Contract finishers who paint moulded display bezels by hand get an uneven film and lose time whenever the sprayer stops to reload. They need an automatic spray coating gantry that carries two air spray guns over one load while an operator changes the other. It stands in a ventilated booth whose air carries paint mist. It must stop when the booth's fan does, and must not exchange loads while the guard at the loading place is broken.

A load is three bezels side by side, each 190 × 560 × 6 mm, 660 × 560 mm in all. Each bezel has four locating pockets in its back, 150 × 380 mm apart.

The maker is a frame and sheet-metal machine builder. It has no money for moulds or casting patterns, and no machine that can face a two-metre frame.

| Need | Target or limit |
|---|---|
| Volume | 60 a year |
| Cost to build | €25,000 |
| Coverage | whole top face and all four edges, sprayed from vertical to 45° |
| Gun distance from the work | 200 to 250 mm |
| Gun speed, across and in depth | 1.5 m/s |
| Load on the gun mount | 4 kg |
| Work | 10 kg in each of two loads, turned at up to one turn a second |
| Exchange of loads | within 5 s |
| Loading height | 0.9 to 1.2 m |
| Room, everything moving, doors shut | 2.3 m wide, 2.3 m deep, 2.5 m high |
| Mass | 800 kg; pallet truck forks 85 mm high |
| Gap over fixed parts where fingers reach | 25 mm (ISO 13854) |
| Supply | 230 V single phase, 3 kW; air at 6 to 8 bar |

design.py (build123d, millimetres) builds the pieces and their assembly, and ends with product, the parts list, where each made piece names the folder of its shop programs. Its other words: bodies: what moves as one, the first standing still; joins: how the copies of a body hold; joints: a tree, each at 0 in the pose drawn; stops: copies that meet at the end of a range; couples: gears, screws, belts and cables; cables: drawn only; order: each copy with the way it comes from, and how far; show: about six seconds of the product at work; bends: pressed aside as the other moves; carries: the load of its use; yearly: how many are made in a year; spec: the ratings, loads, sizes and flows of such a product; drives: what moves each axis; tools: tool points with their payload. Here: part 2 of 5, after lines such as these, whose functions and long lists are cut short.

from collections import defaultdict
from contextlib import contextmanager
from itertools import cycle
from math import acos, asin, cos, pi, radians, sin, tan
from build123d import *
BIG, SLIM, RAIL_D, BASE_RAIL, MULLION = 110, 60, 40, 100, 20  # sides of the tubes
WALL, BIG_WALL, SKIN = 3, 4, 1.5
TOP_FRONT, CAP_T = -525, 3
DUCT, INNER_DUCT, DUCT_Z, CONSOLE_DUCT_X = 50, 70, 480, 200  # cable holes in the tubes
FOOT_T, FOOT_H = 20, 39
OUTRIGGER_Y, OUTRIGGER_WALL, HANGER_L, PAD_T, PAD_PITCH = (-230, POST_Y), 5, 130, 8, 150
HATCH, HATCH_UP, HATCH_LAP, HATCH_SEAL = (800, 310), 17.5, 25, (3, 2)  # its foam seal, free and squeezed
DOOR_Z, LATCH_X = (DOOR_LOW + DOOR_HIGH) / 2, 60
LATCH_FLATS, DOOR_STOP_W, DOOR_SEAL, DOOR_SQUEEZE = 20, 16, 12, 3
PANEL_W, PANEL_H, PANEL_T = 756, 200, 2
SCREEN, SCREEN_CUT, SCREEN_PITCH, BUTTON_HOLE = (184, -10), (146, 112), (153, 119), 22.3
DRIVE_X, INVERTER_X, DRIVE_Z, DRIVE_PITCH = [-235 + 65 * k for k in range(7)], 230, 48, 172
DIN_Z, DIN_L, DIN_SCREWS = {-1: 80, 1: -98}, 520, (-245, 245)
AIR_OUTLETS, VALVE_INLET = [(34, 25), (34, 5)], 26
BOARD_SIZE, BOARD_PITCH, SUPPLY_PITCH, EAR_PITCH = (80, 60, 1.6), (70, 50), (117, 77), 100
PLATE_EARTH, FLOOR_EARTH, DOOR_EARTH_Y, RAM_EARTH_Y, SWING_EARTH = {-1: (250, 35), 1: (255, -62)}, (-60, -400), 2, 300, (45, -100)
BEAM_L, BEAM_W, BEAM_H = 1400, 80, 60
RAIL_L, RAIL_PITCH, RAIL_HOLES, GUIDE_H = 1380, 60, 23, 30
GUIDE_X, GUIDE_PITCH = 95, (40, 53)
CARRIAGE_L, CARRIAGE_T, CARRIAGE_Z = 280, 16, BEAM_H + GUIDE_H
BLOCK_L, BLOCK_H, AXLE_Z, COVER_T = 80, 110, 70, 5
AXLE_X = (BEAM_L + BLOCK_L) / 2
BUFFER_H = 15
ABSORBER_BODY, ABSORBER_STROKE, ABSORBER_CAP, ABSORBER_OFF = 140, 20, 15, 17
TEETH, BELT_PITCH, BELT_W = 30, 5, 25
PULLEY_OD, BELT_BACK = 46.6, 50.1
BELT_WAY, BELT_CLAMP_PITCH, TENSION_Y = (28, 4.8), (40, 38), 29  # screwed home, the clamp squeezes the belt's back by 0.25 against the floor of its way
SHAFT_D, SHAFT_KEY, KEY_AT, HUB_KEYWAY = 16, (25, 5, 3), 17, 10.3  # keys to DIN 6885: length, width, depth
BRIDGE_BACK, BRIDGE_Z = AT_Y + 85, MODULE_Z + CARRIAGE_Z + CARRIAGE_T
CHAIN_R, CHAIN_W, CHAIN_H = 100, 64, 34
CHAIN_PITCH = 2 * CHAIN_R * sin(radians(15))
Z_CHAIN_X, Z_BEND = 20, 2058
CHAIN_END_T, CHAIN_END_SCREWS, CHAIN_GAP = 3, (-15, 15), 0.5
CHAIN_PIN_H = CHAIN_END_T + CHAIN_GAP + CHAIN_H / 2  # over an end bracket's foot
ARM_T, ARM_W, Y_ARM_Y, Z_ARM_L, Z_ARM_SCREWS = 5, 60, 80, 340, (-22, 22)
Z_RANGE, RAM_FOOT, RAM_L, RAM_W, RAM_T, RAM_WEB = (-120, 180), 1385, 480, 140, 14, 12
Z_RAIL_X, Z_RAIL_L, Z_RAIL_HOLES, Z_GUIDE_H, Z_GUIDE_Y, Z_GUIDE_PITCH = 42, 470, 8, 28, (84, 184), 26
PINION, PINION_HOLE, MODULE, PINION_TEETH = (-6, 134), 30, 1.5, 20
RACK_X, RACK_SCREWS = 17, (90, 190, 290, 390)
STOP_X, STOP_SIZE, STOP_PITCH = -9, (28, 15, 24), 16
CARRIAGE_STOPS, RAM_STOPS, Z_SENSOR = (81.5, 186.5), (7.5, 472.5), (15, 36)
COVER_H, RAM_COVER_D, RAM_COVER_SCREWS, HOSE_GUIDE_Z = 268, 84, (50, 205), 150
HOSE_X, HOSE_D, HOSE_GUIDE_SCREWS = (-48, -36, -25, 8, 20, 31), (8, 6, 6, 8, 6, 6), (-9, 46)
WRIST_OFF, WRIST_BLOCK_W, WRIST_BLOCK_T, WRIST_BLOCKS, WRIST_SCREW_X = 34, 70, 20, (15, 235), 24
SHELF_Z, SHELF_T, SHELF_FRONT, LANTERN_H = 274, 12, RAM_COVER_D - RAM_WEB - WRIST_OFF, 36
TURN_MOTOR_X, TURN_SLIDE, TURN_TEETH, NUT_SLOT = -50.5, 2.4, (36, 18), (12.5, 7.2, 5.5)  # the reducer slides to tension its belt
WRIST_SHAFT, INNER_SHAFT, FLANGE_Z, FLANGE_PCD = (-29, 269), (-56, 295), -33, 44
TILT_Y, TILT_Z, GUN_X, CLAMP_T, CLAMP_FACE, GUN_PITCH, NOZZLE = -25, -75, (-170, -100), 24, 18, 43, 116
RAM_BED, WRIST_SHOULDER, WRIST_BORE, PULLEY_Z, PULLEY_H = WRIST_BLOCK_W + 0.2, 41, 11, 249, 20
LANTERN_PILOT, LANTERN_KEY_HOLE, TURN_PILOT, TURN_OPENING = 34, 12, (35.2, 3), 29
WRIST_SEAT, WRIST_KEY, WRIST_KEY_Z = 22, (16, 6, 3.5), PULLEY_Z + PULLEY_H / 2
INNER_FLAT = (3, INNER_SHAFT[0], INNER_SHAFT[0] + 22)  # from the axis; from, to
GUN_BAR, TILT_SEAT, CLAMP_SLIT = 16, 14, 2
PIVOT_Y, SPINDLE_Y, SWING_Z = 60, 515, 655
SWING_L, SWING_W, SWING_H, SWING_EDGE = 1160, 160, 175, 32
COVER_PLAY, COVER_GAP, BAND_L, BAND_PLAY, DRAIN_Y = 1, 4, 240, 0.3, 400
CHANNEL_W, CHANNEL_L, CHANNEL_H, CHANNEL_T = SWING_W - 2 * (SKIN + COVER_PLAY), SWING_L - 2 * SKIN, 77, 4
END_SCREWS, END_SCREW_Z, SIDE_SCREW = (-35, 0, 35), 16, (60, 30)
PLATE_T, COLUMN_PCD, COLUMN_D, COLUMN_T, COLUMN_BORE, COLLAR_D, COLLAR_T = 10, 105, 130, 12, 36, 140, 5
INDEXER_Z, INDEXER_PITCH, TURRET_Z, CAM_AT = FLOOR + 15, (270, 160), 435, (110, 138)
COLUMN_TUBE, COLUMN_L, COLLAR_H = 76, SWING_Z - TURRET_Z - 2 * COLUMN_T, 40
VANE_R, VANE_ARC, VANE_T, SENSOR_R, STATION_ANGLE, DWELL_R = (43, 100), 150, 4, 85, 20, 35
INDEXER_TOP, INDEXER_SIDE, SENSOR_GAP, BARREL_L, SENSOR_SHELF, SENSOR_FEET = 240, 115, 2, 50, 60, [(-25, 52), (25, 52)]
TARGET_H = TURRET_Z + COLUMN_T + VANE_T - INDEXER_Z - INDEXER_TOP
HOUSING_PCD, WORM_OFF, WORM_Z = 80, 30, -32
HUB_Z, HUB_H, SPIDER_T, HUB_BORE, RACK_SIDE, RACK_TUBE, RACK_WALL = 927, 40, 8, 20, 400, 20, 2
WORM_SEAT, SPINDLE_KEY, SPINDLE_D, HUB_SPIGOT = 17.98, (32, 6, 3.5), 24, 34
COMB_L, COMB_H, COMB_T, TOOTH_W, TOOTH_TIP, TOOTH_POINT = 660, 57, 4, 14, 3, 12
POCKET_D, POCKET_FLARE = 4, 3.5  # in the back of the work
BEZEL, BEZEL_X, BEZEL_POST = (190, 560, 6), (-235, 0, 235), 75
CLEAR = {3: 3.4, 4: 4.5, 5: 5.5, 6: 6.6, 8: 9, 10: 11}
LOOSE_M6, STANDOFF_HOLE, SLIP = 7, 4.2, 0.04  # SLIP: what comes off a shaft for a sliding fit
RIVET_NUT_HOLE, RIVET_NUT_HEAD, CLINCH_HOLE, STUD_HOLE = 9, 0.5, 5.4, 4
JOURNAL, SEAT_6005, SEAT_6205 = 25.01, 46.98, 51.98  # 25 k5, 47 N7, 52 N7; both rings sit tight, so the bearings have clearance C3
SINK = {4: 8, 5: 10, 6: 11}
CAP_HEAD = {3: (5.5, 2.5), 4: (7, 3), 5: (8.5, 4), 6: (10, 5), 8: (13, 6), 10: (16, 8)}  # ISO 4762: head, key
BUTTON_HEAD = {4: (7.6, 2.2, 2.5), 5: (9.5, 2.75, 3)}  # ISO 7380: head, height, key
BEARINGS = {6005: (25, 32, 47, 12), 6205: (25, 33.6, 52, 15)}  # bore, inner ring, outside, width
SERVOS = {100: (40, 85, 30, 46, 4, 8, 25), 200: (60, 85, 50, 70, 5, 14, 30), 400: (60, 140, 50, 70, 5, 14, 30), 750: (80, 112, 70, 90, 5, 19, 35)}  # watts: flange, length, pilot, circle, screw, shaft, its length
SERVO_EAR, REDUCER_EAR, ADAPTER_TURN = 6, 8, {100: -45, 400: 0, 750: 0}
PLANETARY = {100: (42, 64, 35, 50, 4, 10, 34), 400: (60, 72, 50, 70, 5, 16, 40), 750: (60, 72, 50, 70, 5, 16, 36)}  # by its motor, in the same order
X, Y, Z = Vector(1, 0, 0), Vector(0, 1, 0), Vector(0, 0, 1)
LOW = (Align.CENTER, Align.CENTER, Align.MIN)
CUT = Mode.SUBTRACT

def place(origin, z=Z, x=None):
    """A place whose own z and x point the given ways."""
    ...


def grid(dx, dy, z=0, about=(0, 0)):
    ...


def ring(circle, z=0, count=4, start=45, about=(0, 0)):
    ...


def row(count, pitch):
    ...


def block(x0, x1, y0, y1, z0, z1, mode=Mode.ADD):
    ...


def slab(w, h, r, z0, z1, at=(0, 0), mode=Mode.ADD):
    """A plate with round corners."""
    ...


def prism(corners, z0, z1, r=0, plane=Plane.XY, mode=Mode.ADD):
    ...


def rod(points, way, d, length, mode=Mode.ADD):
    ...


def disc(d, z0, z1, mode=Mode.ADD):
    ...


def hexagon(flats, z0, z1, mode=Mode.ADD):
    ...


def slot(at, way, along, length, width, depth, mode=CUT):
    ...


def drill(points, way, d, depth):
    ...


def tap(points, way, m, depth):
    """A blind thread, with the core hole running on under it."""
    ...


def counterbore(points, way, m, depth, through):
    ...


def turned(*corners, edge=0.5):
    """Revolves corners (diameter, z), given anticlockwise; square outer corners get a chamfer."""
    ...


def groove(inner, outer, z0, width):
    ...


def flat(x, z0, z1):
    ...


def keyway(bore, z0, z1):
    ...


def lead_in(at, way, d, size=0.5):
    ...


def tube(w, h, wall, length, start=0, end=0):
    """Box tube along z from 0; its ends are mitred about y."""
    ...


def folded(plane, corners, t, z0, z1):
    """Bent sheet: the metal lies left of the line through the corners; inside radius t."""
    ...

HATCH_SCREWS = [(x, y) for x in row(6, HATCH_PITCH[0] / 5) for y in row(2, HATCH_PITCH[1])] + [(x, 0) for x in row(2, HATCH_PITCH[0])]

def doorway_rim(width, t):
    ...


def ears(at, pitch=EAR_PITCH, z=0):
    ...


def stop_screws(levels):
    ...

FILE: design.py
# ---------------------------------------------------------------- ram and wrist
Z_RAIL_SCREWS = [(s * Z_RAIL_X, RAM_L / 2 + y, 0) for s in (-1, 1) for y in row(Z_RAIL_HOLES, RAIL_PITCH)]


def wrist_screws(level):
    return [(s * WRIST_SCREW_X, level, 0) for s in (-1, 1)]


def make_ram():
    with BuildPart() as ram:
        block(-RAM_W / 2, RAM_W / 2, 0, RAM_L, 0, RAM_T)
        block(-RAM_BED / 2, RAM_BED / 2, 0, RAM_L, RAM_WEB, RAM_T, CUT)  # lines up the bearing blocks
        drill(Z_RAIL_SCREWS + stop_screws(RAM_STOPS) + [(RACK_X, y) for y in RACK_SCREWS], Z, 4, RAM_T)
        counterbore([p for y in (*WRIST_BLOCKS, SHELF_Z + SHELF_T / 2) for p in wrist_screws(y)], Z, 5, 5.5, RAM_T)
        for s in (-1, 1):
            tap([(s * RAM_W / 2, y, RAM_T / 2) for y in RAM_COVER_SCREWS], X * -s, 4, 8)
        tap([(RAM_W / 2, RAM_EARTH_Y, RAM_T / 2)], -X, 4, 8)
    return ram.part


def make_z_stop():
    w, h, t = STOP_SIZE
    with BuildPart() as stop:
        block(-w / 2, w / 2, -h / 2, h / 2, 0, t)
        counterbore([(x, 0, t) for x in row(2, STOP_PITCH)], -Z, 4, 15, t)
        drill([(0, -h / 2, 15)], Y, 4, h)
    return stop.part


def make_wrist_bearing_block():
    half = WRIST_BLOCK_T / 2
    with BuildPart() as housing:
        block(-WRIST_BLOCK_W / 2, WRIST_BLOCK_W / 2, -32, WRIST_OFF, -half, half)
        disc(WRIST_SHOULDER, -half, half, CUT)
        disc(SEAT_6005, half - BEARINGS[6005][3], half, CUT)
        lead_in((0, 0, half), -Z, SEAT_6005)
        tap([(s * WRIST_SCREW_X, WRIST_OFF, 0) for s in (-1, 1)], -Y, 5, 11)
    return housing.part


SHELF = [(-79, -SHELF_FRONT), (52, -SHELF_FRONT), (52, WRIST_OFF - 8), (40, WRIST_OFF - 8), (32, WRIST_OFF), (-32, WRIST_OFF), (-40, WRIST_OFF - 8), (-79, WRIST_OFF - 8)]
TURN_SCREWS = ring(PLANETARY[100][3], about=(TURN_MOTOR_X, 0))
SHELF_SLOTS = [((TURN_MOTOR_X, 0), *TURN_PILOT), ((TURN_MOTOR_X, 0), TURN_OPENING, SHELF_T)] + [(p[:2], CLEAR[4], SHELF_T) for p in TURN_SCREWS]  # place, width, depth


def make_motor_shelf():
    with BuildPart() as shelf:
        with BuildSketch() as outline:
            Polygon(*SHELF, align=None)
            fillet([outline.vertices().sort_by_distance(SHELF[k])[0] for k in (3, 6)], 7)
        extrude(amount=SHELF_T)
        disc(LANTERN_PILOT, 0, SHELF_T, CUT)
        lead_in((0, 0, SHELF_T), -Z, LANTERN_PILOT)
        drill(ring(46), Z, 4, SHELF_T)
        for at, width, depth in SHELF_SLOTS:
            slot((*at, SHELF_T), -Z, X, width + TURN_SLIDE, width, depth)
        for at in TURN_SCREWS:
            slot(at, Z, X, *NUT_SLOT)
        tap([(s * WRIST_SCREW_X, WRIST_OFF, SHELF_T / 2) for s in (-1, 1)], -Y, 5, 11)
        tap([(Z_CHAIN_X + x, -SHELF_FRONT, SHELF_T / 2) for x in Z_ARM_SCREWS], Y, 5, 11)
    return shelf.part


def make_motor_lantern():
    with BuildPart() as lantern:
        slab(42, 42, 2, 0, LANTERN_H)
        disc(LANTERN_PILOT - SLIP, -2, 0)
        disc(30, -2, LANTERN_H, CUT)  # the 40 mm servo's pilot
        lead_in((0, 0, LANTERN_H), -Z, 30)
        drill(ring(46), Z, CLEAR[4], LANTERN_H)
        drill([(21, 0, 17)], -X, LANTERN_KEY_HOLE, 21)  # for the coupling's key
    return lantern.part


def make_wrist_shaft():
    z0, z1 = WRIST_SHAFT
    with BuildPart() as shaft:
        turned((WRIST_BORE, z0), (22, z0), (22, z0 + 4), (25, z0 + 4), (25, PULLEY_Z), (WRIST_SEAT - 0.02, PULLEY_Z), (WRIST_SEAT - 0.02, z1), (WRIST_BORE, z1))
        groove(23.9, 26, WRIST_BLOCKS[0] - WRIST_BLOCK_T / 2 - 1.3, 1.3)  # DIN 471
        groove(23.9, 26, WRIST_BLOCKS[1] + WRIST_BLOCK_T / 2, 1.3)
        slot((WRIST_SEAT / 2, 0, WRIST_KEY_Z), -X, Z, *WRIST_KEY)  # DIN 6885
    return shaft.part


def make_wrist_flange():
    with BuildPart() as flange:
        turned((WRIST_BORE, -2), (29.96, -2), (29.96, 0), (56, 0), (56, 8), (22.1, 8), (22.1, 3.5), (WRIST_BORE, 3.5))
        drill(ring(FLANGE_PCD), Z, CLEAR[4], 8)
    return flange.part


def make_inner_shaft():
    z0, z1 = INNER_SHAFT
    with BuildPart() as shaft:
        disc(SERVOS[100][5] - SLIP, z0, z1)
        flat(*INNER_FLAT)  # drives the worm
    return shaft.part


def make_gun_bar():
    seat, d = TILT_SEAT - 0.02, GUN_BAR - SLIP
    with BuildPart() as bar:  # from the worm wheel's middle
        turned((0, -27), (seat, -27), (seat, 23), (d, 23), (d, 195), (0, 195))
        groove(13.4, 15, -24.1, 1.1)  # DIN 471
        slot((TILT_SEAT / 2, 0, 0), -X, Z, *SHAFT_KEY)  # DIN 6885
    return bar.part


GUN_CLAMP = [(-22, -14), (10, -14), (10, -28), (CLAMP_FACE, -28), (CLAMP_FACE, 28), (10, 28), (10, 14), (-22, 14)]
PINCH_X = -15


def gun_clamp_outline():
    with BuildSketch() as outline:
        Polygon(*GUN_CLAMP, align=None)
        fillet(outline.vertices(), 3.2)
    return outline.sketch


def make_gun_clamp():
    with BuildPart() as clamp:
        extrude(gun_clamp_outline(), CLAMP_T / 2, both=True)
        disc(GUN_BAR, -CLAMP_T / 2, CLAMP_T / 2, CUT)
        block(-22, 0, -CLAMP_SLIT / 2, CLAMP_SLIT / 2, -CLAMP_T / 2, CLAMP_T / 2, CUT)
        drill([(PINCH_X, 0, 0)], -Y, CLEAR[5], 14)
        drill([(PINCH_X, 0, 0)], Y, 5, 14)
        drill([(CLAMP_FACE, y, 0) for y in row(2, GUN_PITCH)], -X, CLEAR[5], 8)
    return clamp.part


def make_ram_cover():
    half = RAM_W / 2 + SKIN
    with BuildPart() as cover:  # from the ram's back
        folded(Plane.XY, [(-half, 0), (-half, -RAM_COVER_D), (half, -RAM_COVER_D), (half, 0)], SKIN, 0, COVER_H)
        drill([(-half, -RAM_T / 2, z) for z in RAM_COVER_SCREWS], X, 4.8, 2 * half)
        drill([(x, -RAM_COVER_D, HOSE_GUIDE_Z) for x in HOSE_GUIDE_SCREWS], Y, CLINCH_HOLE, SKIN)
    return cover.part


def make_hose_guide():
    with BuildPart() as guide:
        block(-58, 54, -16, 0, -6, 6)
        for x, d in zip(HOSE_X, HOSE_D):
            drill([(x, -8, 6)], -Z, d + 0.5, 12)
        counterbore([(x, -16, 0) for x in HOSE_GUIDE_SCREWS], Y, 4, 4.5, 16)
    return guide.part


# ---------------------------------------------------------------- swing beam and racks
def make_column_flange():  # one pattern of holes serves the foot and the other the head
    with BuildPart() as flange:
        turned((COLUMN_BORE, -3), (49.96, -3), (49.96, 0), (COLUMN_D, 0), (COLUMN_D, COLUMN_T), (67.6, COLUMN_T), (67.6, COLUMN_T + 3), (COLUMN_BORE, COLUMN_T + 3))
        drill(ring(COLUMN_PCD, count=6, start=0), Z, CLEAR[8], COLUMN_T)
        drill(ring(COLUMN_PCD, count=6, start=30), Z, 8, COLUMN_T)
    return flange.part


def make_column_tube():
    with BuildPart() as column:
        disc(COLUMN_TUBE, 0, COLUMN_L)
        disc(COLUMN_TUBE - 2 * BIG_WALL, 0, COLUMN_L, CUT)
    return column.part


VANE_SCREWS = ring(COLUMN_PCD, VANE_T, 6, 0)[2:5]


def make_swing_vane():
    inner, outer = VANE_R
    x, y = 2 * outer * cos(radians(VANE_ARC / 2)), 2 * outer * sin(radians(VANE_ARC / 2))
    with BuildPart() as vane:
        with BuildSketch():
            Circle(outer)
            Circle(inner, mode=CUT)
            Polygon((0, 0), (-x, y), (-2 * outer, 0), (-x, -y), align=None, mode=Mode.INTERSECT)
        extrude(amount=VANE_T)
        drill(VANE_SCREWS, -Z, CLEAR[8], VANE_T)
    return vane.part


SWING_SENSORS = [(SENSOR_R * sin(radians(a)), SENSOR_R * (cos(radians(a)) - 1)) for a in row(3, STATION_ANGLE)]


def make_sensor_bracket():  # about its middle sensor
    with BuildPart() as bracket:
        folded(Plane.YZ, [(-22, SENSOR_SHELF), (30, SENSOR_SHELF), (30, 0), (65, 0)], CAP_T, -45, 45)
        drill([(*p, SENSOR_SHELF) for p in SWING_SENSORS], Z, 12.5, CAP_T)
        drill(SENSOR_FEET, Z, CLEAR[5], CAP_T)
    return bracket.part


def make_swing_channel():
    half = CHANNEL_W / 2
    with BuildPart() as channel:
        folded(Plane.XZ, [(-half, CHANNEL_H), (-half, 0), (half, 0), (half, CHANNEL_H)], CHANNEL_T, -CHANNEL_L / 2, CHANNEL_L / 2)
        disc(50.3, 0, CHANNEL_T, CUT)
        drill(ring(COLUMN_PCD, count=6, start=30), Z, 9.5, CHANNEL_T)
        drill([(0, s * DRAIN_Y) for s in (-1, 1)], Z, 6, CHANNEL_T)
        drill([(-half, s * SIDE_SCREW[0], SIDE_SCREW[1]) for s in (-1, 1)], X, 4, CHANNEL_W)
    return channel.part


def make_pivot_pad():
    with BuildPart() as pad:
        slab(CHANNEL_W - 4 * CHANNEL_T - 1, 240, 5, 0, PLATE_T)
        disc(50.3, 0, PLATE_T, CUT)
        drill(ring(COLUMN_PCD, count=6, start=30), Z, 10, PLATE_T)
        drill([SWING_EARTH], Z, 4, PLATE_T)
    return pad.part


def make_spindle_plate():
    with BuildPart() as plate:
        slab(CHANNEL_W - 4, 104, 3, 0, PLATE_T)
        disc(62.5, 0, PLATE_T, CUT)
        drill(ring(HOUSING_PCD), Z, LOOSE_M6, PLATE_T)
    return plate.part


def make_end_bar():
    with BuildPart() as bar:
        slab(CHANNEL_W - 4 * CHANNEL_T - 1, 2 * (END_SCREW_Z - CHANNEL_T), 2, 0, PAD_T)
        drill([(x, 0) for x in END_SCREWS], Z, 5, PAD_T)
    return bar.part


SWING = [(SWING_W / 2, 0), (SWING_W / 2, SWING_H - SWING_EDGE), (SWING_W / 2 - SWING_EDGE, SWING_H),
         (SWING_EDGE - SWING_W / 2, SWING_H), (-SWING_W / 2, SWING_H - SWING_EDGE), (-SWING_W / 2, 0)]


def make_swing_cover():
    with BuildPart() as cover:
        folded(Plane.XZ, SWING, SKIN, -CHANNEL_L / 2, -COVER_GAP / 2)
        drill([(0, SPINDLE_Y, SWING_H)], -Z, 30, SKIN)
        drill([(-SWING_W / 2, *SIDE_SCREW)], X, 5.5, SWING_W)
    return cover.part


BAND_OUT = SKIN + BAND_PLAY


def make_cover_band():  # laps the joint of the two covers
    slope = BAND_OUT * tan(radians(22.5))
    side = [(x + dx, z + dz) for (x, z), (dx, dz) in zip(SWING, ((BAND_OUT, 0), (BAND_OUT, slope), (slope, BAND_OUT)))]
    with BuildPart() as band:
        folded(Plane.XZ, side + [(-x, z) for x, z in side[::-1]], SKIN, -BAND_L / 2, BAND_L / 2)
        drill([(-SWING_W, s * SIDE_SCREW[0], SIDE_SCREW[1]) for s in (-1, 1)], X, 5.5, 2 * SWING_W)
    return band.part


def make_swing_cover_end():
    with BuildPart() as end:
        prism(SWING, 0, SKIN, r=2 * SKIN)
        drill([(x, END_SCREW_Z) for x in END_SCREWS], Z, 6.5, SKIN)
    return end.part


SPINDLE_BEARINGS, SEAL_Z, CAP_Z = (2, 70), 87, SWING_H - CHANNEL_H + 1.5  # from the channel's top edge
HUB_SEAT = HUB_Z - SWING_Z - CHANNEL_H
HUB_KEY_Z = HUB_H / 2 - 1
SPINDLE_LEAD_IN = [(JOURNAL, SPINDLE_BEARINGS[1] + 15), (SPINDLE_D, SPINDLE_BEARINGS[1] + 17.5)]


def make_spindle_housing():  # each bearing has a seat at its own end; the lower one locates the spindle
    low, high, top = SPINDLE_BEARINGS[0] + 15, SPINDLE_BEARINGS[1] - 0.5, SEAL_Z + 7.5
    with BuildPart() as housing:
        turned((SEAT_6205, -3), (61.96, -3), (61.96, PLATE_T), (96, PLATE_T), (96, PLATE_T + 11), (64, PLATE_T + 11), (64, top),
               (SEAT_6205, top), (SEAT_6205, high), (46, high), (46, low), (SEAT_6205, low))
        disc(55, SPINDLE_BEARINGS[0] - 2.15, SPINDLE_BEARINGS[0], CUT)  # DIN 472
        drill(ring(HOUSING_PCD, PLATE_T), Z, CLEAR[6], 11)
    return housing.part


def make_spindle():
    low, high, top, seat = SPINDLE_BEARINGS[0] + 15, SPINDLE_BEARINGS[1], HUB_SEAT + HUB_H - 2, HUB_BORE - SLIP
    with BuildPart() as spindle:  # the upper bearing drops freely over the seal's track
        turned((0, -58), (WORM_SEAT, -58), (WORM_SEAT, -2.5), (JOURNAL, -2.5), (JOURNAL, low), (31, low), (31, high), (JOURNAL, high),
               *SPINDLE_LEAD_IN, (SPINDLE_D, HUB_SEAT), (seat, HUB_SEAT), (seat, top), (0, top))
        groove(23.9, 26, SPINDLE_BEARINGS[0] - 1.3, 1.3)  # DIN 471
        for d, z in ((WORM_SEAT, WORM_Z), (seat, HUB_SEAT + HUB_KEY_Z)):
            slot((d / 2, 0, z), -X, Z, *SPINDLE_KEY)  # DIN 6885
    return spindle.part


def make_spindle_cap():
    with BuildPart() as cap:
        turned((SPINDLE_D + 0.1, 0), (48, 0), (48, 12), (34, 18), (SPINDLE_D + 0.1, 18))
        drill([(24, 0, 6)], -X, 5, 14)
    return cap.part


def make_rack_hub():
    with BuildPart() as hub:
        turned((HUB_BORE, 0), (40, 0), (40, HUB_H), (HUB_SPIGOT - 0.2, HUB_H), (HUB_SPIGOT - 0.2, HUB_H + SPIDER_T), (HUB_BORE, HUB_H + SPIDER_T))
        keyway(HUB_BORE, 0, HUB_H + SPIDER_T)
        drill([(20, 0, HUB_KEY_Z)], -X, 6, 14)  # the set screw bears on the key
    return hub.part


def make_rack_spider():
    with BuildPart() as spider:
        with BuildSketch() as outline:
            Rectangle(RACK_SIDE, 44)
            Rectangle(44, RACK_SIDE)
            fillet(outline.vertices().sort_by_distance((0, 0))[:4], 30)
            Circle(HUB_SPIGOT / 2, mode=CUT)
            with PolarLocations(125, 4):
                SlotOverall(80, 9, mode=CUT)
        extrude(amount=SPIDER_T)
    return spider.part


def make_rack_tube():
    with BuildPart() as side:
        tube(RACK_TUBE, RACK_TUBE, RACK_WALL, RACK_SIDE - RACK_TUBE, 45, -45)
    return side.part


def make_rack_comb():
    side = [(TOOTH_W / 2, 0), (TOOTH_W / 2, COMB_H + POCKET_D - TOOTH_POINT), (TOOTH_TIP / 2, COMB_H + POCKET_D)]
    with BuildPart() as comb:  # pointed teeth find the work's pockets from 3.5 aside
        with BuildSketch():
            Rectangle(COMB_L, 30, align=(Align.CENTER, Align.MIN))
            with Locations(*[(x + s * BEZEL_POST, 0) for x in BEZEL_X for s in (-1, 1)]):
                Polygon(*side, *[(-x, y) for x, y in side[::-1]], align=None)
        extrude(amount=COMB_T)
    return comb.part


def make_valve_board():
    with BuildPart() as board:
        Box(*BOARD_SIZE, align=LOW)
        drill(grid(*BOARD_PITCH), Z, 3.2, BOARD_SIZE[2])
    return board.part


def make_display_bezel():
    w, h, t = BEZEL
    with BuildPart() as bezel:  # the work: the comb's teeth stand in flared pockets of its back
        slab(w, h, 8, 0, t)
        for s in (-1, 1):
            slab(104, 170, 6, 0, t, (0, s * 130), CUT)
        for x, y, _ in grid(2 * BEZEL_POST, RACK_SIDE - RACK_TUBE):
            with BuildSketch(Plane.XY):
                with Locations((x, y)):
                    Rectangle(TOOTH_TIP + 2 + 2 * POCKET_FLARE, COMB_T + 1 + 2 * POCKET_FLARE)
            with BuildSketch(Plane.XY.offset(POCKET_D - 1.5)) as throat:
                with Locations((x, y)):
                    Rectangle(TOOTH_TIP + 2, COMB_T + 1)
            loft(mode=CUT)
            extrude(throat.sketch, 1.5, mode=CUT)
    return bezel.part


# ---------------------------------------------------------------- bought: fasteners and bearings
def make_cap_screw(m, length):
    head, key = CAP_HEAD[m]
    with BuildPart() as screw:
        turned((0, -length), (m, -length), (m, 0), (head, 0), (head, 0.9 * m), (0.9 * head, m), (0, m), edge=0)
        hexagon(key, 0.45 * m, m, CUT)
    return screw.part


def make_button_screw(m, length):
    head, high, key = BUTTON_HEAD[m]
    with BuildPart() as screw:
        turned((0, -length), (m, -length), (m, 0), (head, 0), (head, 0.15 * high), (0.8 * head, 0.65 * high), (0.45 * head, high), (0, high), edge=0)
        hexagon(key, 0.4 * high, high, CUT)
    return screw.part


def make_countersunk_screw(length):
    with BuildPart() as screw:  # M4
        turned((0, -length), (4, -length), (4, -2.48), (8.96, 0), (0, 0), edge=0)
        hexagon(2.5, -1.7, 0, CUT)
    return screw.part


def make_earth_stud():
    with BuildPart() as stud:
        disc(STUD_HOLE, 0, 10)
    return stud.part


def make_set_screw(m, length):
    with BuildPart() as screw:
        turned((0, -length), (m, -length), (m, 0), (0, 0))
        hexagon(m / 2, -m / 2, 0, CUT)
    return screw.part


def make_door_pivot():
    with BuildPart() as screw:
        turned((0, -11), (6, -11), (6, 0), (8, 0), (8, 6), (13, 6), (13, 11), (12, 11.5), (0, 11.5), edge=0)
        hexagon(4, 8, 11.5, CUT)
    return screw.part


def make_washer(bore, outside, t):
    with BuildPart() as washer:
        disc(outside, 0, t)
        disc(bore, 0, t, CUT)
    return washer.part


def make_nut(m, flats, high):
    with BuildPart() as nut:
        hexagon(flats, 0, high)
        disc(m, 0, high, CUT)
    return nut.part


def make_stop_nut():
    with BuildPart() as nut:  # M4, with a nylon insert
        add(make_nut(4, 7, 3.2))
        turned((4, 3.2), (6.6, 3.2), (6.6, 5), (4, 5), edge=0)
    return nut.part


def make_rivet_nut():
    with BuildPart() as nut:
        turned((6, -10.5), (RIVET_NUT_HOLE, -10.5), (RIVET_NUT_HOLE, 0), (10, 0), (10, RIVET_NUT_HEAD), (7, RIVET_NUT_HEAD), (7, -4), (6, -4), edge=0)
    return nut.part


def make_clinch_nut():
    with BuildPart() as nut:
        turned((4, -0.9), (CLINCH_HOLE, -0.9), (CLINCH_HOLE, 0), (7.9, 0), (7.9, 2), (4, 2), edge=0)
    return nut.part


def make_slot_nut():
    with BuildPart() as nut:  # from the beam's face
        prism([(-3.9, -0.8), (-3.9, -3), (-6.8, -3), (-6.8, -6), (-4, -8.5), (4, -8.5), (6.8, -6), (6.8, -3), (3.9, -3), (3.9, -0.8)], -10, 10, plane=Plane.YZ)
        disc(6, -9, 0, CUT)
    return nut.part


def make_key(width, length):
    with BuildPart() as key:
        slot((0, 0, 0), Z, X, length, width, width, Mode.ADD)
    return key.part


def make_circlip(bore, outside, t):
    with BuildPart() as clip:
        add(make_washer(bore, outside, t))
        block(-bore / 12, bore / 12, -outside, 0, 0, t, CUT)
    return clip.part


def make_inner_ring(number):
    bore, over, _, width = BEARINGS[number]
    with BuildPart() as race:
        turned((bore, 0), (over, 0), (over, width), (bore, width))
    return race.part


def make_outer_ring(number):
    _, over, outside, width = BEARINGS[number]
    with BuildPart() as race:
        turned((over + 0.1, 0), (outside, 0), (outside, width), (over + 0.1, width))
    return race.part


def make_shaft_seal():
    with BuildPart() as seal:  # as moulded: its lip and its rim are both squeezed when fitted
        turned((SPINDLE_D - 0.4, 2), (29, 2), (31, 5), (48, 5), (48, 0), (52.2, 0), (52.2, 7), (27, 7), edge=0)
    return seal.part


def make_bore_cap():
    with BuildPart() as cap:
        turned((0, -1.5), (43, -1.5), (43, -4), (47.2, -4), (47.2, 0), (0, 0))
    return cap.part


def make_buffer():
    with BuildPart() as buffer:
        turned((0, -8), (4, -8), (4, 0), (15, 0), (15, BUFFER_H), (0, BUFFER_H))
    return buffer.part


def make_shock_absorber():
    rod_end = ABSORBER_BODY / 2 + ABSORBER_STROKE
    side = [(20, ABSORBER_BODY / 2), (6, ABSORBER_BODY / 2), (6, rod_end), (18, rod_end), (18, rod_end + ABSORBER_CAP), (0, rod_end + ABSORBER_CAP)]
    with BuildPart() as absorber:
        turned(*[(d, -z) for d, z in side[::-1]], *side)
    return absorber.part


def make_door_seal():  # at its free height
    with BuildPart() as seal:
        doorway_rim(DOOR_SEAL, DOOR_SEAL)
    return seal.part


def make_hatch_seal():  # at its free height
    with BuildPart() as seal:
        slab(*[side + 2 * HATCH_LAP for side in HATCH], 8, 0, HATCH_SEAL[0])
        slab(*HATCH, 10, 0, HATCH_SEAL[0], mode=CUT)
        drill(HATCH_SCREWS, Z, 4.8, HATCH_SEAL[0])
    return seal.part


def make_levelling_foot():
    with BuildPart() as foot:
        turned((0, 0), (80, 0), (80, 9), (30, 24), (16, 24), (16, FOOT_H + 100), (0, FOOT_H + 100))
        hexagon(24, FOOT_H - 9, FOOT_H)
    return foot.part


# ---------------------------------------------------------------- bought: guides and transmission
def rail_bar(width, high, length, play=0, mode=Mode.ADD):
    w, n = width / 2 + play, 0.365 * width + play
    side = [(w, -play), (w, 0.45 * high), (n, 0.58 * high), (n, 0.68 * high), (w, 0.8 * high), (w, high + play)]
    prism(side + [(-y, z) for y, z in side[::-1]], -length / 2, length / 2, plane=Plane.YZ, mode=mode)


def make_rail_20():
    with BuildPart() as rail:
        rail_bar(20, 17.5, RAIL_L)
        with Locations(*[(x, 0, 17.5) for x in row(RAIL_HOLES, RAIL_PITCH)]):
            CounterBoreHole(3, 4.75, 8.5)
    return rail.part


def make_guide_block_20():
    with BuildPart() as guide:
        block(-38.75, 38.75, -21, 21, 4.6, 28.7)
        block(-25.25, 25.25, -31.5, 31.5, 20, GUIDE_H)
        rail_bar(20, 17.5, 80, 0.05, CUT)
        drill(grid(*GUIDE_PITCH, GUIDE_H), -Z, 6, 10)
    return guide.part


def make_rail_15():
    with BuildPart() as rail:
        rail_bar(15, 15, Z_RAIL_L)
        with Locations(*[(x, 0, 15) for x in row(Z_RAIL_HOLES, RAIL_PITCH)]):
            CounterBoreHole(2.25, 3.75, 5.3)
    return rail.part


def make_guide_block_15():
    with BuildPart() as guide:
        block(-30.7, 30.7, -16.5, 16.5, 4.3, 26.8)
        block(-19.7, 19.7, -17, 17, 4.3, Z_GUIDE_H)
        rail_bar(15, 15, 64, 0.05, CUT)
        drill(grid(Z_GUIDE_PITCH, Z_GUIDE_PITCH, Z_GUIDE_H), -Z, 4, 6)
    return guide.part


def toothed_wheel(outside, teeth, gap, z0, z1, flange):
    """A pulley with round grooves."""
    with BuildSketch(Plane.XY.offset(z0)) as rim:
        Circle(outside / 2)
        with PolarLocations(outside / 2 - 0.2 * gap, teeth):
            Circle(gap / 2, mode=CUT)
    extrude(rim.sketch, z1 - z0)
    if flange:
        rod([(0, 0, z0), (0, 0, z1 - flange)], Z, outside + 4.4, flange)


def make_module_pulley(bore):
    with BuildPart() as pulley:
        toothed_wheel(PULLEY_OD, TEETH, 3.1, -15, 15, 1.5)
        disc(bore, -15, 15, CUT)
    return pulley.part


def make_idler_core():
    with BuildPart() as core:  # the inner rings and spacers of the idler's own bearings
        turned((12, -20.4), (22, -20.4), (22, -15.05), (17, -15.05), (17, 15.05), (22, 15.05), (22, 20.4), (12, 20.4), edge=0)
    return core.part


def make_module_belt():
    with BuildPart() as belt:
        slot((0, -BELT_W / 2, 0), Y, X, 2 * AXLE_X + BELT_BACK, BELT_BACK, BELT_W, Mode.ADD)
        slot((0, -BELT_W / 2, 0), Y, X, 2 * AXLE_X + PULLEY_OD, PULLEY_OD, BELT_W)
    return belt.part


def make_belt_clamp():
    land = AXLE_Z + PULLEY_OD / 2 - CARRIAGE_Z
    with BuildPart() as clamp:
        block(-40, 40, -25, 25, -7, 0)
        block(-40, 40, -13, 13, 0, land)
        drill([(x, -13, land - 0.6) for x in row(15, BELT_PITCH)], Y, 3.1, 26)
        drill(grid(*BELT_CLAMP_PITCH), -Z, 5, 7)
    return clamp.part


def make_wrist_pulley(teeth, bore, flange):
    outside = BELT_PITCH * teeth / pi - 1.14
    with BuildPart() as pulley:
        toothed_wheel(outside, teeth, 3.1, 0, PULLEY_H, flange)
        disc(bore, 0, PULLEY_H, CUT)
        keyway(bore, 0, PULLEY_H)
        drill([(0, 0, PULLEY_H / 2)], Y, 4, outside)
    return pulley.part


def make_wrist_belt():
    big, small = (BELT_PITCH * teeth / (2 * pi) for teeth in TURN_TEETH)
    slope = asin((big - small) / -TURN_MOTOR_X)
    with BuildPart() as belt:
        with BuildSketch():
            for grow, mode in ((1.15, Mode.ADD), (-0.57, CUT)):
                tangent = [(x - (r + grow) * sin(slope), (r + grow) * cos(slope)) for x, r in ((0, big), (TURN_MOTOR_X, small))]
                with BuildLine():
                    (x1, y1), (x2, y2) = tangent
                    Line((x1, y1), (x2, y2))
                    ThreePointArc((x2, y2), (TURN_MOTOR_X - small - grow, 0), (x2, -y2))
                    Line((x2, -y2), (x1, -y1))
                    ThreePointArc((x1, -y1), (big + grow, 0), (x1, y1))
                make_face(mode=mode)
        extrude(amount=15)
    return belt.part


def make_coupling(bore, outside, length):
    with BuildPart() as coupling:  # slit, with a clamp screw at each end
        turned((bore, -length / 2), (outside, -length / 2), (outside, length / 2), (bore, length / 2))
        block(0, outside, -0.6, 0.6, -length / 2, length / 2, CUT)
        across = [((bore + outside) / 4, -outside / 5, z) for z in row(2, length / 2)]
        drill(across, -Y, outside / 4.5, outside)
        rod(across, Y, outside / 8, outside / 3)
    return coupling.part

def make_pinion():
    pitch_r = MODULE * PINION_TEETH / 2
    base, root = pitch_r * cos(radians(20)), pitch_r - 1.25 * MODULE
    involute = lambda r: tan(acos(base / r)) - acos(base / r)
    half = lambda r: (pi * MODULE / 4 - 0.05) / pitch_r + involute(pitch_r) - involute(max(r, base))
    radii = [root, base, pitch_r - 0.3 * MODULE, pitch_r, pitch_r + 0.5 * MODULE, pitch_r + MODULE]
    tooth = [(r, -half(r)) for r in radii] + [(r, half(r)) for r in radii[::-1]]
    with BuildPart() as pinion:
        prism([(r * cos(a + 2 * pi * k / PINION_TEETH), r * sin(a + 2 * pi * k / PINION_TEETH)) for k in range(PINION_TEETH) for r, a in tooth], 11, 25)
        disc(26, 0, 11)
        disc(16, 0, 25, CUT)
        block(0, HUB_KEYWAY, -2.5, 2.5, 0, 25, CUT)
        drill([(0, 0, 5)], -X, 4, 13)
    return pinion.part


PINION_ON_RAM = BRIDGE_Z + BEAM_W / 2 + PINION[1] - RAM_FOOT


def make_gear_rack():
    line, step, flank = PINION[0] + MODULE * PINION_TEETH / 2, pi * MODULE, tan(radians(20))
    gap = [(line + x, s * (step / 4 - x * flank)) for s, x in ((1, -MODULE), (1, 1.25 * MODULE), (-1, 1.25 * MODULE), (-1, -MODULE))]
    teeth = [(x, PINION_ON_RAM + k * step + y) for k in range(29, -43, -1) for x, y in gap]
    with BuildPart() as rack:  # in the ram's coordinates
        prism(teeth + [(line + 13.5, teeth[-1][1]), (line + 13.5, teeth[0][1])], -15, 0)
        counterbore([(RACK_X, y, -15) for y in RACK_SCREWS], Z, 4, 6, 15)
    return rack.part


def make_cable_chain(fixed, moving):
    """About the middle of its bend; the fixed run lies at -y, and both runs point along x."""
    pins = ([Vector(k * CHAIN_PITCH, -CHAIN_R) for k in range(fixed, 0, -1)] + [Vector(-CHAIN_R * sin(radians(a)), -CHAIN_R * cos(radians(a))) for a in range(0, 181, 30)]
            + [Vector(k * CHAIN_PITCH, CHAIN_R) for k in range(1, moving + 1)])
    links = [place((a + b) / 2, Z, b - a) for a, b in zip(pins, pins[1:])]
    half = CHAIN_W / 2
    with BuildPart() as chain:
        for some, high, levels, t in ((links[::2], CHAIN_H, (-half, half - 5), 5), (links[1::2], CHAIN_H - 1, (2 - half, half - 6), 4)):
            with BuildSketch(*[Plane.XY.offset(z) for z in levels]):  # side plates
                with Locations(*some):
                    SlotCenterToCenter(CHAIN_PITCH, high)
            extrude(amount=t)
        with Locations(*links):
            with Locations((0, -12.5), (0, 12.5)):  # cross bars
                Box(26, 2.5, CHAIN_W - 8)
            Box(26, 24, 3)  # divider
        for s in (-1, 1):
            drill([(p.X, p.Y, s * half) for p in pins], Z * -s, 10, 1.5)
    return chain.part


def make_chain_end():
    inside, t, r = CHAIN_W / 2 + 0.3, 2, 15
    with BuildPart() as end:
        block(-r, r, -inside - t, inside + t, 0, CHAIN_END_T)
        for s in (-1, 1):
            block(-r, r, s * inside, s * (inside + t), 0, CHAIN_PIN_H)
            rod([(0, s * inside, CHAIN_PIN_H)], Y * s, 2 * r, t)
            rod([(0, s * inside, CHAIN_PIN_H)], Y * s, 13, t + 1.5)
        with Locations(*[(0, y, CHAIN_END_T) for y in CHAIN_END_SCREWS]):
            CounterSinkHole(CLEAR[4] / 2, 4.48, counter_sink_angle=90)
    return end.part


# ---------------------------------------------------------------- bought: motors and gearboxes
def make_servo_stator(watts):
    """The flange lies on z = 0, the shaft points up, the plug toward y."""
    side, length, pilot, circle, m, shaft, _ = SERVOS[watts]
    with BuildPart() as stator:
        slab(side, side, 3, 22 - length, 0)
        slab(side - 4, side - 4, side / 5, -length, 22 - length)  # encoder cap
        disc(pilot - 0.03, 0, 2.5)
        drill(ring(circle), -Z, CLEAR[m], SERVO_EAR)
        for x, y, _ in ring(circle):
            slab(4 * m, 4 * m, m, -length, -SERVO_EAR, (x + m * x / abs(x), y + m * y / abs(y)), CUT)
        block(-9, 9, side / 2 - 2, side / 2 + 8, 4 - length, 24 - length)  # socket and keyed plug
        rod([(0, side / 2 + 8, 14 - length)], Y, 14, 10)
        disc(shaft + 0.1, 12 - length, 2.5, CUT)
        disc(0.55 * side + 1, 29 - length, -13, CUT)
    return stator.part


def make_servo_rotor(watts):
    side, length, _, _, _, shaft, out = SERVOS[watts]
    with BuildPart() as rotor:
        turned((0, 13 - length), (shaft, 13 - length), (shaft, out), (0, out))
        disc(0.55 * side, 29.1 - length, -13.1)
    return rotor.part


def motor_seat(watts, at):
    """Pilot and threads for a servo, cut into the face at the given place, whose z points into the gearbox."""
    _, _, pilot, circle, m, _, _ = SERVOS[watts]
    drill([at.position], Plane(at).z_dir, pilot, 3)
    drill([(at * Pos(p)).position for p in ring(circle)], Plane(at).z_dir, m, 12)


def make_reducer_housing(watts):
    """Planetary reducer: the output flange lies on z = 0."""
    side, length, pilot, circle, m, shaft, _ = PLANETARY[watts]
    motor, hub = max(SERVOS[watts][0], side), SERVOS[watts][5] + 12
    adapter = Pos(0, 0, -length) * Rot(0, 0, ADAPTER_TURN[watts])
    with BuildPart() as housing:
        disc(side - 2, -length, 0)
        with BuildSketch(Plane(adapter)):
            RectangleRounded(motor, motor, 3)
        extrude(amount=20)
        disc(pilot - 0.03, 0, 2.5)
        if watts == 400:
            slab(side, side, 2, -14, 0)
            drill(ring(circle), -Z, m, 11)
        else:  # screwed from behind, through the motor adapter or past it
            slab(side + 2, side + 2, 3, -REDUCER_EAR, 0)
            drill(ring(circle), -Z, CLEAR[m], REDUCER_EAR)
            drill(ring(circle, -REDUCER_EAR), -Z, SINK[m] + 0.5, length)
        motor_seat(watts, adapter)
        disc(hub + 0.1, -length, -26, CUT)
        disc(0.7 * side + 0.1, -26, -4, CUT)
        disc(shaft + 0.1, -4, 2.5, CUT)
    return housing.part


def make_reducer_input(watts):
    length, (shaft, out) = PLANETARY[watts][1], SERVOS[watts][5:]
    with BuildPart() as sun:  # clamp hub and sun gear
        disc(shaft + 12, 5 - length, -26.2)
        disc(9, -26.2, -14)
        disc(shaft, -length, out + 1 - length, CUT)
    return sun.part


def make_reducer_output(watts):
    side, _, _, _, _, shaft, out = PLANETARY[watts]
    with BuildPart() as carrier:  # planet carrier and shaft
        turned((9.2, -25.9), (0.7 * side, -25.9), (0.7 * side, -4.1), (shaft - 0.02, -4.1), (shaft - 0.02, out), (0, out), (0, -13.8), (9.2, -13.8))
        length, width, depth = (22, 5, 3) if shaft == SHAFT_D else (14, 3, 1.8)
        slot((shaft / 2 - depth, 0, out - 2 - length / 2), X, Z, length, width - 0.02, width, Mode.ADD)  # its key
    return carrier.part


WORM_FACE = 60


def make_rack_worm_housing():
    """The output flange lies on z = 0; the motor's flange faces y."""
    with BuildPart() as housing:
        disc(92, -12, 0)
        disc(72, -63, -12)
        rod([(WORM_OFF, -36, WORM_Z)], Y, 38, 86)
        block(WORM_OFF - 30, WORM_OFF + 30, WORM_FACE - 13, WORM_FACE, WORM_Z - 30, WORM_Z + 30)
        disc(62, -3.5, 0, CUT)
        drill(ring(HOUSING_PCD), -Z, 6, 12)
        motor_seat(200, place((WORM_OFF, WORM_FACE, WORM_Z), -Y))
        disc(30.1, -63, 0, CUT)
        disc(42, WORM_Z - 9.1, WORM_Z + 9.1, CUT)
        drill([(WORM_OFF, WORM_FACE, WORM_Z)], -Y, 18.1, 90)
        drill([(WORM_OFF, WORM_FACE, WORM_Z)], -Y, 24.1, 36)
    return housing.part


def make_rack_worm_wheel():
    with BuildPart() as wheel:
        disc(30, -62, -4)
        disc(41, WORM_Z - 9, WORM_Z + 9)
        disc(18, -62, -4, CUT)
        lead_in((0, 0, -4), -Z, 18, 1)
        keyway(18, -62, -4)
    return wheel.part


def make_rack_worm():
    with BuildPart() as worm:  # from the motor's flange, with a clamp hub
        turned((14, 4), (24, 4), (24, 35.9), (18, 35.9), (18, 89.9), (0, 89.9), (0, 31), (14, 31))
    return worm.part


def make_tilt_worm_housing():
    with BuildPart() as housing:  # in the wrist's coordinates
        prism([(-55, -105), (20, -105), (20, -44), (-55, -44)], -22, 22, r=8, plane=Plane.YZ)
        disc(56, -45, FLANGE_Z)
        disc(30, FLANGE_Z - 2.5, FLANGE_Z, CUT)
        drill(ring(FLANGE_PCD, FLANGE_Z), -Z, 4, 10)
        disc(16.1, -100, FLANGE_Z, CUT)
        drill([(-22, TILT_Y, TILT_Z)], X, 22.1, 44)
        drill([(-7.1, TILT_Y, TILT_Z)], X, 34.5, 14.2)
        for s in (-1, 1):  # cover screws
            rod([(s * 22, TILT_Y + y, TILT_Z + z) for y, z, _ in ring(52)], X * s, 6, 2)
    return housing.part


def make_tilt_worm_wheel():
    with BuildPart() as wheel:
        disc(22, -23, 23)
        disc(33, -7, 7)
        disc(TILT_SEAT, -23, 23, CUT)
        block(0, 9.3, -2.5, 2.5, -23, 23, CUT)
    return wheel.part


def make_tilt_worm():
    with BuildPart() as worm:
        disc(16, -99.9, -36)
        disc(8, INNER_SHAFT[0], -36, CUT)
        block(3.02, 5, -4, 4, INNER_SHAFT[0], -36)
    return worm.part


SENSOR_SEATS = [Pos(0, SENSOR_R, INDEXER_TOP), place((-INDEXER_SIDE, CAM_AT[0] - DWELL_R, CAM_AT[1]), -X, -Z)]


def make_indexer_housing():
    y, z = CAM_AT
    with BuildPart() as housing:
        slab(2 * INDEXER_SIDE, 330, 16, 40, INDEXER_TOP, (0, 35))
        for s in (-1, 1):
            block(s * 85, s * 115, -130, 130, 0, 60)
            block(s * 85, s * 150, -140, 140, 0, 18)
        disc(170, 240, 248)
        drill(grid(*INDEXER_PITCH), Z, CLEAR[10], 18)
        slab(200, 300, 10, 62, 218, (0, 35), CUT)
        disc(80.1, 40, 248, CUT)
        drill([(-115, y, z)], X, 30.1, 230)
        drill([(115, y + a, z + b) for a, b, _ in grid(130, 130)], -X, 8, 14)
        for seat in SENSOR_SEATS:
            drill([(seat * Pos(*p)).position for p in SENSOR_FEET], -Plane(seat).z_dir, 5, 10)
    return housing.part


def make_indexer_turret():
    top = TURRET_Z - INDEXER_Z
    with BuildPart() as turret:
        turned((COLUMN_BORE, 42), (80, 42), (80, 62.1), (100, 62.1), (100, 118), (120, 118), (120, 158), (100, 158), (100, 217.9), (80, 217.9), (80, 249),
               (COLUMN_D, 249), (COLUMN_D, top), (50, top), (50, top - 4), (COLUMN_BORE, top - 4))
        drill(ring(COLUMN_PCD, top, 6, 0), -Z, 8, 16)
    return turret.part


def make_indexer_cam():
    end = -INDEXER_SIDE - TARGET_H
    with BuildPart() as cam:
        disc(2 * DWELL_R + 20, end, end + VANE_T)  # timing cam: its quarter covers the dwell sensor
        block(-50, 0, -50, 0, end, 0, Mode.INTERSECT)
        disc(30, end, 215)
        disc(98, -45, 45)
        slot((11, 0, 175), X, Z, 60, 8, 7, Mode.ADD)
    return cam.part


def make_gearmotor_case():
    with BuildPart() as case:  # its flange lies on z = 0, the motor points along x
        slab(150, 150, 8, 0, 13)
        slab(110, 104, 14, 13, 105)
        rod([(55, 20, 75)], X, 74, 45)
        rod([(100, 20, 75)], X, 126, 170)
        rod([(x, 20, 75) for x in range(108, 220, 16)], X, 138, 6)
        rod([(230, 20, 75)], X, 140, 70)
        block(125, 205, 80, 125, 35, 115)  # terminal box
        drill(grid(130, 130), Z, CLEAR[8], 13)
        disc(45.1, 0, 105, CUT)
        disc(84.2, 44.9, 75.1, CUT)
    return case.part


def make_gearmotor_output():
    with BuildPart() as output:
        disc(45, 2, 103)
        disc(84, 45, 75)
        disc(30, 2, 103, CUT)
        block(0, 18.3, -4, 4, 2, 103, CUT)
    return output.part


# ---------------------------------------------------------------- bought: guns
GUN_AXIS, GUN_PORTS, GUN_EARTH = 20, (-40, 38, -58), -8  # from the mounting face; heights of the atomising air, trigger air and paint ports, and of the earth screw


def make_gun_body():
    with BuildPart() as gun:  # the mounting face looks toward -y
        slab(32, 2 * GUN_AXIS, 5, -68, 46)
        turned((0, -92), (28, -92), (28, -68), (36, -68), (36, -20), (30, -14), (30, 4), (39, 8), (39, 48), (0, 48))
        drill([(0, -GUN_AXIS, z) for z in row(2, GUN_PITCH)], Y, 5, 10)
        drill([(0, -GUN_AXIS, z) for z in GUN_PORTS], Y, 9.73, 8)  # G1/8
        drill([(0, GUN_AXIS, GUN_EARTH)], -Y, 4, 9)
        disc(10, 40, 48, CUT)
    return gun.part


def make_air_cap():
    with BuildPart() as cap:
        turned((1.3, -NOZZLE), (4, -NOZZLE), (8, -113), (26, -111), (26, -106), (37, -106), (37, -86), (28, -86), (28, -92), (1.3, -92))
        for s in (-1, 1):  # horns
            prism([(s * 6, -110), (s * 10, -121), (s * 13, -121), (s * 13, -110)][::s], -4, 4, plane=Plane.YZ)
        drill(ring(38, -104, 18), Z, 2.4, 16)
    return cap.part


def make_needle_knob():
    with BuildPart() as knob:
        turned((0, 40), (10, 40), (10, 48), (30, 48), (30, 51), (20, 51), (20, 60), (0, 60))
        drill(ring(21, 53, 12), Z, 2.4, 7)
    return knob.part


def make_hose_fitting(hose):
    with BuildPart() as fitting:
        turned((hose - 2.5, -6), (9.73, -6), (9.73, 0), (13, 0), (13, 18), (hose + 0.1, 18), (hose + 0.1, 5), (hose - 2.5, 5), edge=0.3)
        with Locations((0, 0, 0)):
            add(make_nut(12, 14, 7))
    return fitting.part


# ---------------------------------------------------------------- bought: controls; a panel's face is z = 0
def button_collar():
    turned((0, -14), (22, -14), (22, 0), (29.5, 0), (29.5, 7), (27, 11), (0, 11))


def make_push_button():
    with BuildPart() as button:
        button_collar()
        groove(22, 24, 9, 2)
        disc(22, 11, 13)
    return button.part


def make_selector():
    with BuildPart() as selector:
        button_collar()
        slot((0, 0, 11), Z, (-1, 1, 0), 27, 8, 14, Mode.ADD)
    return selector.part


def make_signal_lamp():
    with BuildPart() as lamp:
        turned((0, -45), (20, -45), (20, -14), (22, -14), (22, 0), (40, 0), (40, 8), (34, 17), (18, 22), (0, 22))
    return lamp.part


def make_stop_button():
    with BuildPart() as button:
        button_collar()
        turned((0, 11), (20, 11), (20, 20), (40, 20), (40, 31), (30, 37), (0, 39))
    return button.part


def make_contact_block():
    with BuildPart() as contacts:  # with its fixing ring, from the panel's back
        disc(29, -14, 0)
        slab(30, 40, 2, -45, -14)
        disc(22, -13.5, 0, CUT)
        drill(grid(14, 26, -45), Z, 5.5, 3)
    return contacts.part


def make_gauge_case():
    with BuildPart() as case:
        turned((0, -42), (13, -42), (13, -26), (63, -26), (63, 0), (74, 0), (72, 6), (62, 8), (60, 2), (0, 2))
        rod([(0, 0, 2)], Z, 6, 2.5)  # the pointer and its boss
        slot((-6, -6, 3.5), Z, (1, 1, 0), 32, 1.6, 0.6, Mode.ADD)
    return case.part


def make_gauge_dial():
    with BuildPart() as dial:
        add(make_washer(6, 59.8, 1))
        with Locations((0, 0, 1)), PolarLocations(25, 11, -45, 297):
            Box(6, 1, 0.6, mode=CUT)
    return dial.part


def make_air_regulator():
    with BuildPart() as regulator:
        slab(42, 42, 5, -50, -PANEL_T)
        turned((0, -PANEL_T), (33, -PANEL_T), (33, 9), (32, 9), (30, 36), (0, 36), edge=0)
        drill(ring(33, 12, 10), Z, 4, 24)
    return regulator.part


def make_touch_panel():
    with BuildPart() as housing:
        slab(162, 128, 5, 0, 6)
        drill(grid(*SCREEN_PITCH), Z, 3, 5)  # brass inserts
        slab(SCREEN_CUT[0] - 1, SCREEN_CUT[1] - 1, 2, -40, 0)
        block(-68, 68, -51, 51, 3, 6, CUT)
    return housing.part


def make_touch_glass():
    with BuildPart() as glass:
        block(-68, 68, -51, 51, 3, 4.5)
    return glass.part


def make_latch_housing():
    with BuildPart() as housing:
        slab(28, 82, 4, 0, 4)
        with BuildSketch():
            Circle(11)
            Rectangle(LATCH_FLATS, 30, mode=Mode.INTERSECT)
        extrude(amount=-20)
        disc(10.1, -20, 4, CUT)
    return housing.part


def make_latch_handle():
    with BuildPart() as handle:
        slab(16, 50, 4, 4.1, 10, (0, -12))
        disc(13, 10, 11)  # lock barrel
        block(-0.8, 0.8, -3.5, 3.5, 8, 11, CUT)
        disc(10, -RAIL_D, 4.1)
        block(-3.5, 3.5, -3.5, 3.5, -RAIL_D - 5, -RAIL_D)
    return handle.part


def make_latch_cam():
    face = [(y, -RAIL_D - back) for y, back in ((16, 4), (5, 0), (-5, 0), (-16, 4))]
    with BuildPart() as cam:  # its ramps draw the door in against the seal
        prism(face + [(y, z - 3) for y, z in face[::-1]], -9, LATCH_X - 1, plane=Plane.YZ)
        block(-3.5, 3.5, -3.5, 3.5, -RAIL_D - 3, -RAIL_D, CUT)
    return cam.part


def make_limit_switch():
    with BuildPart() as sensor:  # about its screw; the sensing head lies toward y
        slab(18, 53, 2, 0, 11, (0, 16.5))
        counterbore([(0, 0, 11)], -Z, 6, 6.5, 11)
    return sensor.part


def make_barrel_sensor():
    with BuildPart() as sensor:  # from its face
        turned((0, 0), (12, 0), (12, BARREL_L - 6), (8, BARREL_L - 6), (8, BARREL_L), (0, BARREL_L))
    return sensor.part


def cabinet_unit(w, h, d, pitch):
    """A case on a back plate with a screw ear above and below."""
    slab(w, pitch + 12, 3, 0, 2)
    slab(w, h, 2, 0, d)
    drill(ears((0, 0), pitch), Z, 5, 2)


def make_drive(width):
    with BuildPart() as drive:
        cabinet_unit(width, 156, 140, DRIVE_PITCH)
        block(-18, 18, 48, 68, 139, 140, CUT)  # display
        block(-20, -6, -70, 30, 140, 150)  # power and signal plugs
        block(4, 18, -20, 30, 140, 148)
        block(4, 18, -65, -35, 140, 148)
    return drive.part


def make_mains_filter():
    with BuildPart() as can:
        cabinet_unit(52, 84, 45, EAR_PITCH)
    return can.part


def make_trigger_valve():
    with BuildPart() as valve:
        cabinet_unit(22, 84, 35, EAR_PITCH)
        block(-11, 11, -42, -14, 35, 60)  # coil
        rod([(0, 0, 35), (0, VALVE_INLET, 35)], Z, 13, 16)  # outlet and inlet
    return valve.part


def make_purge_valve():
    with BuildPart() as valve:
        cabinet_unit(22, 84, 35, EAR_PITCH)
        rod([(0, y, 35) for y in row(3, VALVE_INLET)], Z, 13, 16)  # silencer, needle and inlet
    return valve.part


def make_pressure_switch():
    with BuildPart() as switch:
        cabinet_unit(56, 84, 20, EAR_PITCH)
        disc(54, 20, 45)
        rod([(0, 34, 20)], Z, 13, 16)  # to the booth's air
    return switch.part


def make_main_switch():
    with BuildPart() as switch:
        disc(22, -14, 0)
        slab(66, 66, 5, 0, 6)
        turned((0, 6), (62, 6), (60, 16), (0, 16))
    return switch.part


def make_main_switch_handle():
    with BuildPart() as handle:
        slot((0, 0, 16), Z, Y, 56, 14, 18, Mode.ADD)
        drill([(-7, 14, 25)], X, 8, 14)  # for a padlock
    return handle.part


def make_main_switch_contacts():
    with BuildPart() as contacts:  # with its fixing ring, from the panel's back
        disc(36, -14, 0)
        slab(50, 66, 3, -70, -14)
        disc(22, -13.5, 0, CUT)
        drill(grid(16, 44, -70), Z, 7, 4)
    return contacts.part


SHUT_OFF_PORTS = [(x, 0, -45) for x in row(2, 24)]


def make_air_shut_off_valve():
    with BuildPart() as valve:
        slab(50, 40, 4, -45, -SKIN)
        turned((0, -SKIN), (22, -SKIN), (22, 8), (20, 8), (20, 28), (0, 28))
        drill([(-10, 0, 20)], X, 7, 20)  # for a padlock
        drill(SHUT_OFF_PORTS, Z, 13.16, 11)  # G1/4
    return valve.part


def make_air_filter():
    with BuildPart() as unit:
        cabinet_unit(50, 84, 14, EAR_PITCH)
        block(-25, 25, -5, 35, 14, 66)
        rod([(0, -5, 42)], -Y, 38, 38)  # bowl
        rod([(0, 15, 66)], Z, 32, 30)  # knob
        block(25, 43, -5, 35, 14, 40)  # branch block
        rod([(*p, 40) for p in AIR_OUTLETS], Z, 13, 11)
    return unit.part


def make_power_supply():
    with BuildPart() as supply:
        block(-79.5, 79.5, -48.5, 48.5, 0, 30)
        block(62.5, 79.5, -36, 36, 16, 30, CUT)
        drill(grid(*SUPPLY_PITCH), Z, 3, 5)
        with Locations((-8, 0, 30)), GridLocations(10, 1, 12, 1):
            Box(4, 70, 2, mode=CUT)
    return supply.part


def make_din_rail():
    with BuildPart() as rail:  # EN 60715, 35 x 7.5
        side = [(13.5, 0), (13.5, 6.5), (17.5, 6.5), (17.5, 7.5), (12.5, 7.5), (12.5, 1)]
        prism(side + [(-y, z) for y, z in side[::-1]], -DIN_L / 2, DIN_L / 2, plane=Plane.YZ)
        drill([(x, 0) for x in DIN_SCREWS], Z, 5, 1)
    return rail.part


def make_din_unit(width, depth):
    with BuildPart() as unit:  # its foot clips behind the rail's lips
        block(-width / 2, width / 2, -42, 42, 4.5, depth - 18)
        block(-width / 2, width / 2, -23, 23, depth - 18, depth)
        block(-width / 2, width / 2, -17.6, 17.6, 6.5, 7.5, CUT)
        block(-width / 2, width / 2, -17, 17, 4.5, 6.5, CUT)
        drill([(x, y, depth - 18) for x in row(int(width // 11), 11) for y in (-33, 33)], -Z, 6, 4)
    return unit.part


def make_duct_grommet():
    with BuildPart() as grommet:
        lip, t = DUCT + 3, BIG_WALL
        turned((DUCT - 6, -t - 1.5), (lip, -t - 1.5), (lip, -t), (DUCT, -t), (DUCT, 0), (lip + 4, 0), (lip + 4, 2), (DUCT - 6, 2))
    return grommet.part


def make_blind_grommet():
    with BuildPart() as grommet:
        add(make_duct_grommet())
        disc(DUCT, 0, 2)
    return grommet.part


def make_cable_grip():
    with BuildPart() as grip:
        turned((0, -16), (COLUMN_BORE + 0.4, -16), (COLUMN_BORE + 0.4, 0), (44, 0), (44, 3), (0, 3))
        drill([(x, 0, -16) for x in row(2, 12)], Z, 7.1, 19)
        drill([(0, y, -16) for y in row(2, 20)], Z, 3.6, 19)  # earth wire; purge air for the beam
    return grip.part


def make_gland(m, bore):
    with BuildPart() as gland:
        turned((bore, -14), (m, -14), (m, 0), (m + 2, 0), (m + 2, 18), (m - 3, 23), (bore, 23))
        add(make_nut(m, m + 4, 6))
    return gland.part


# ---------------------------------------------------------------- where each copy goes, in the order of assembly
PLACES, BODIES, JOINS, ORDER = defaultdict(list), defaultdict(list, frame=[]), [], []
JOINTS, COUPLES, STOPS, MOTORS, PLUGS = [], [], [], {}, {}
BENCH, ONWARD = [ORDER], []
HERE, FLIP = Location(), Rot(180, 0, 0)


def spot(at, point=(0, 0, 0)):
    return (at * Pos(Vector(point))).position


def along(at, way=Z):
    return spot(at, way) - at.position


def listed(vector):
    return [round(v, 4) for v in vector]


def copy(piece, at, body):
    PLACES[piece].append(at)
    BODIES[body].append(f"{piece}-{len(PLACES[piece])}")
    return BODIES[body][-1]


def step(names, way=None):
    """way: the move that takes the copies out again, or several moves, or how a band or chain is laid in."""
    way = [way, *ONWARD] if ONWARD else way
    how = ({} if way is None else {"in_place": way} if isinstance(way, str) else {"path": [listed(v) for v in way]} if isinstance(way, list)
           else {"from": listed(way.normalized()), "travel": round(way.length)})
    BENCH[-1].append({"put": names, **how})
    return names


def fit(piece, places, body, way=None, **joins):
    """Puts copies of a piece in one step; weld=, press= and the like name what each is joined to."""
    names = step([copy(piece, at, body) for at in (places if isinstance(places, list) else [places])], way)
    JOINS.extend([name, other, kind] for kind, others in joins.items() for other in others for name in names)
    return names
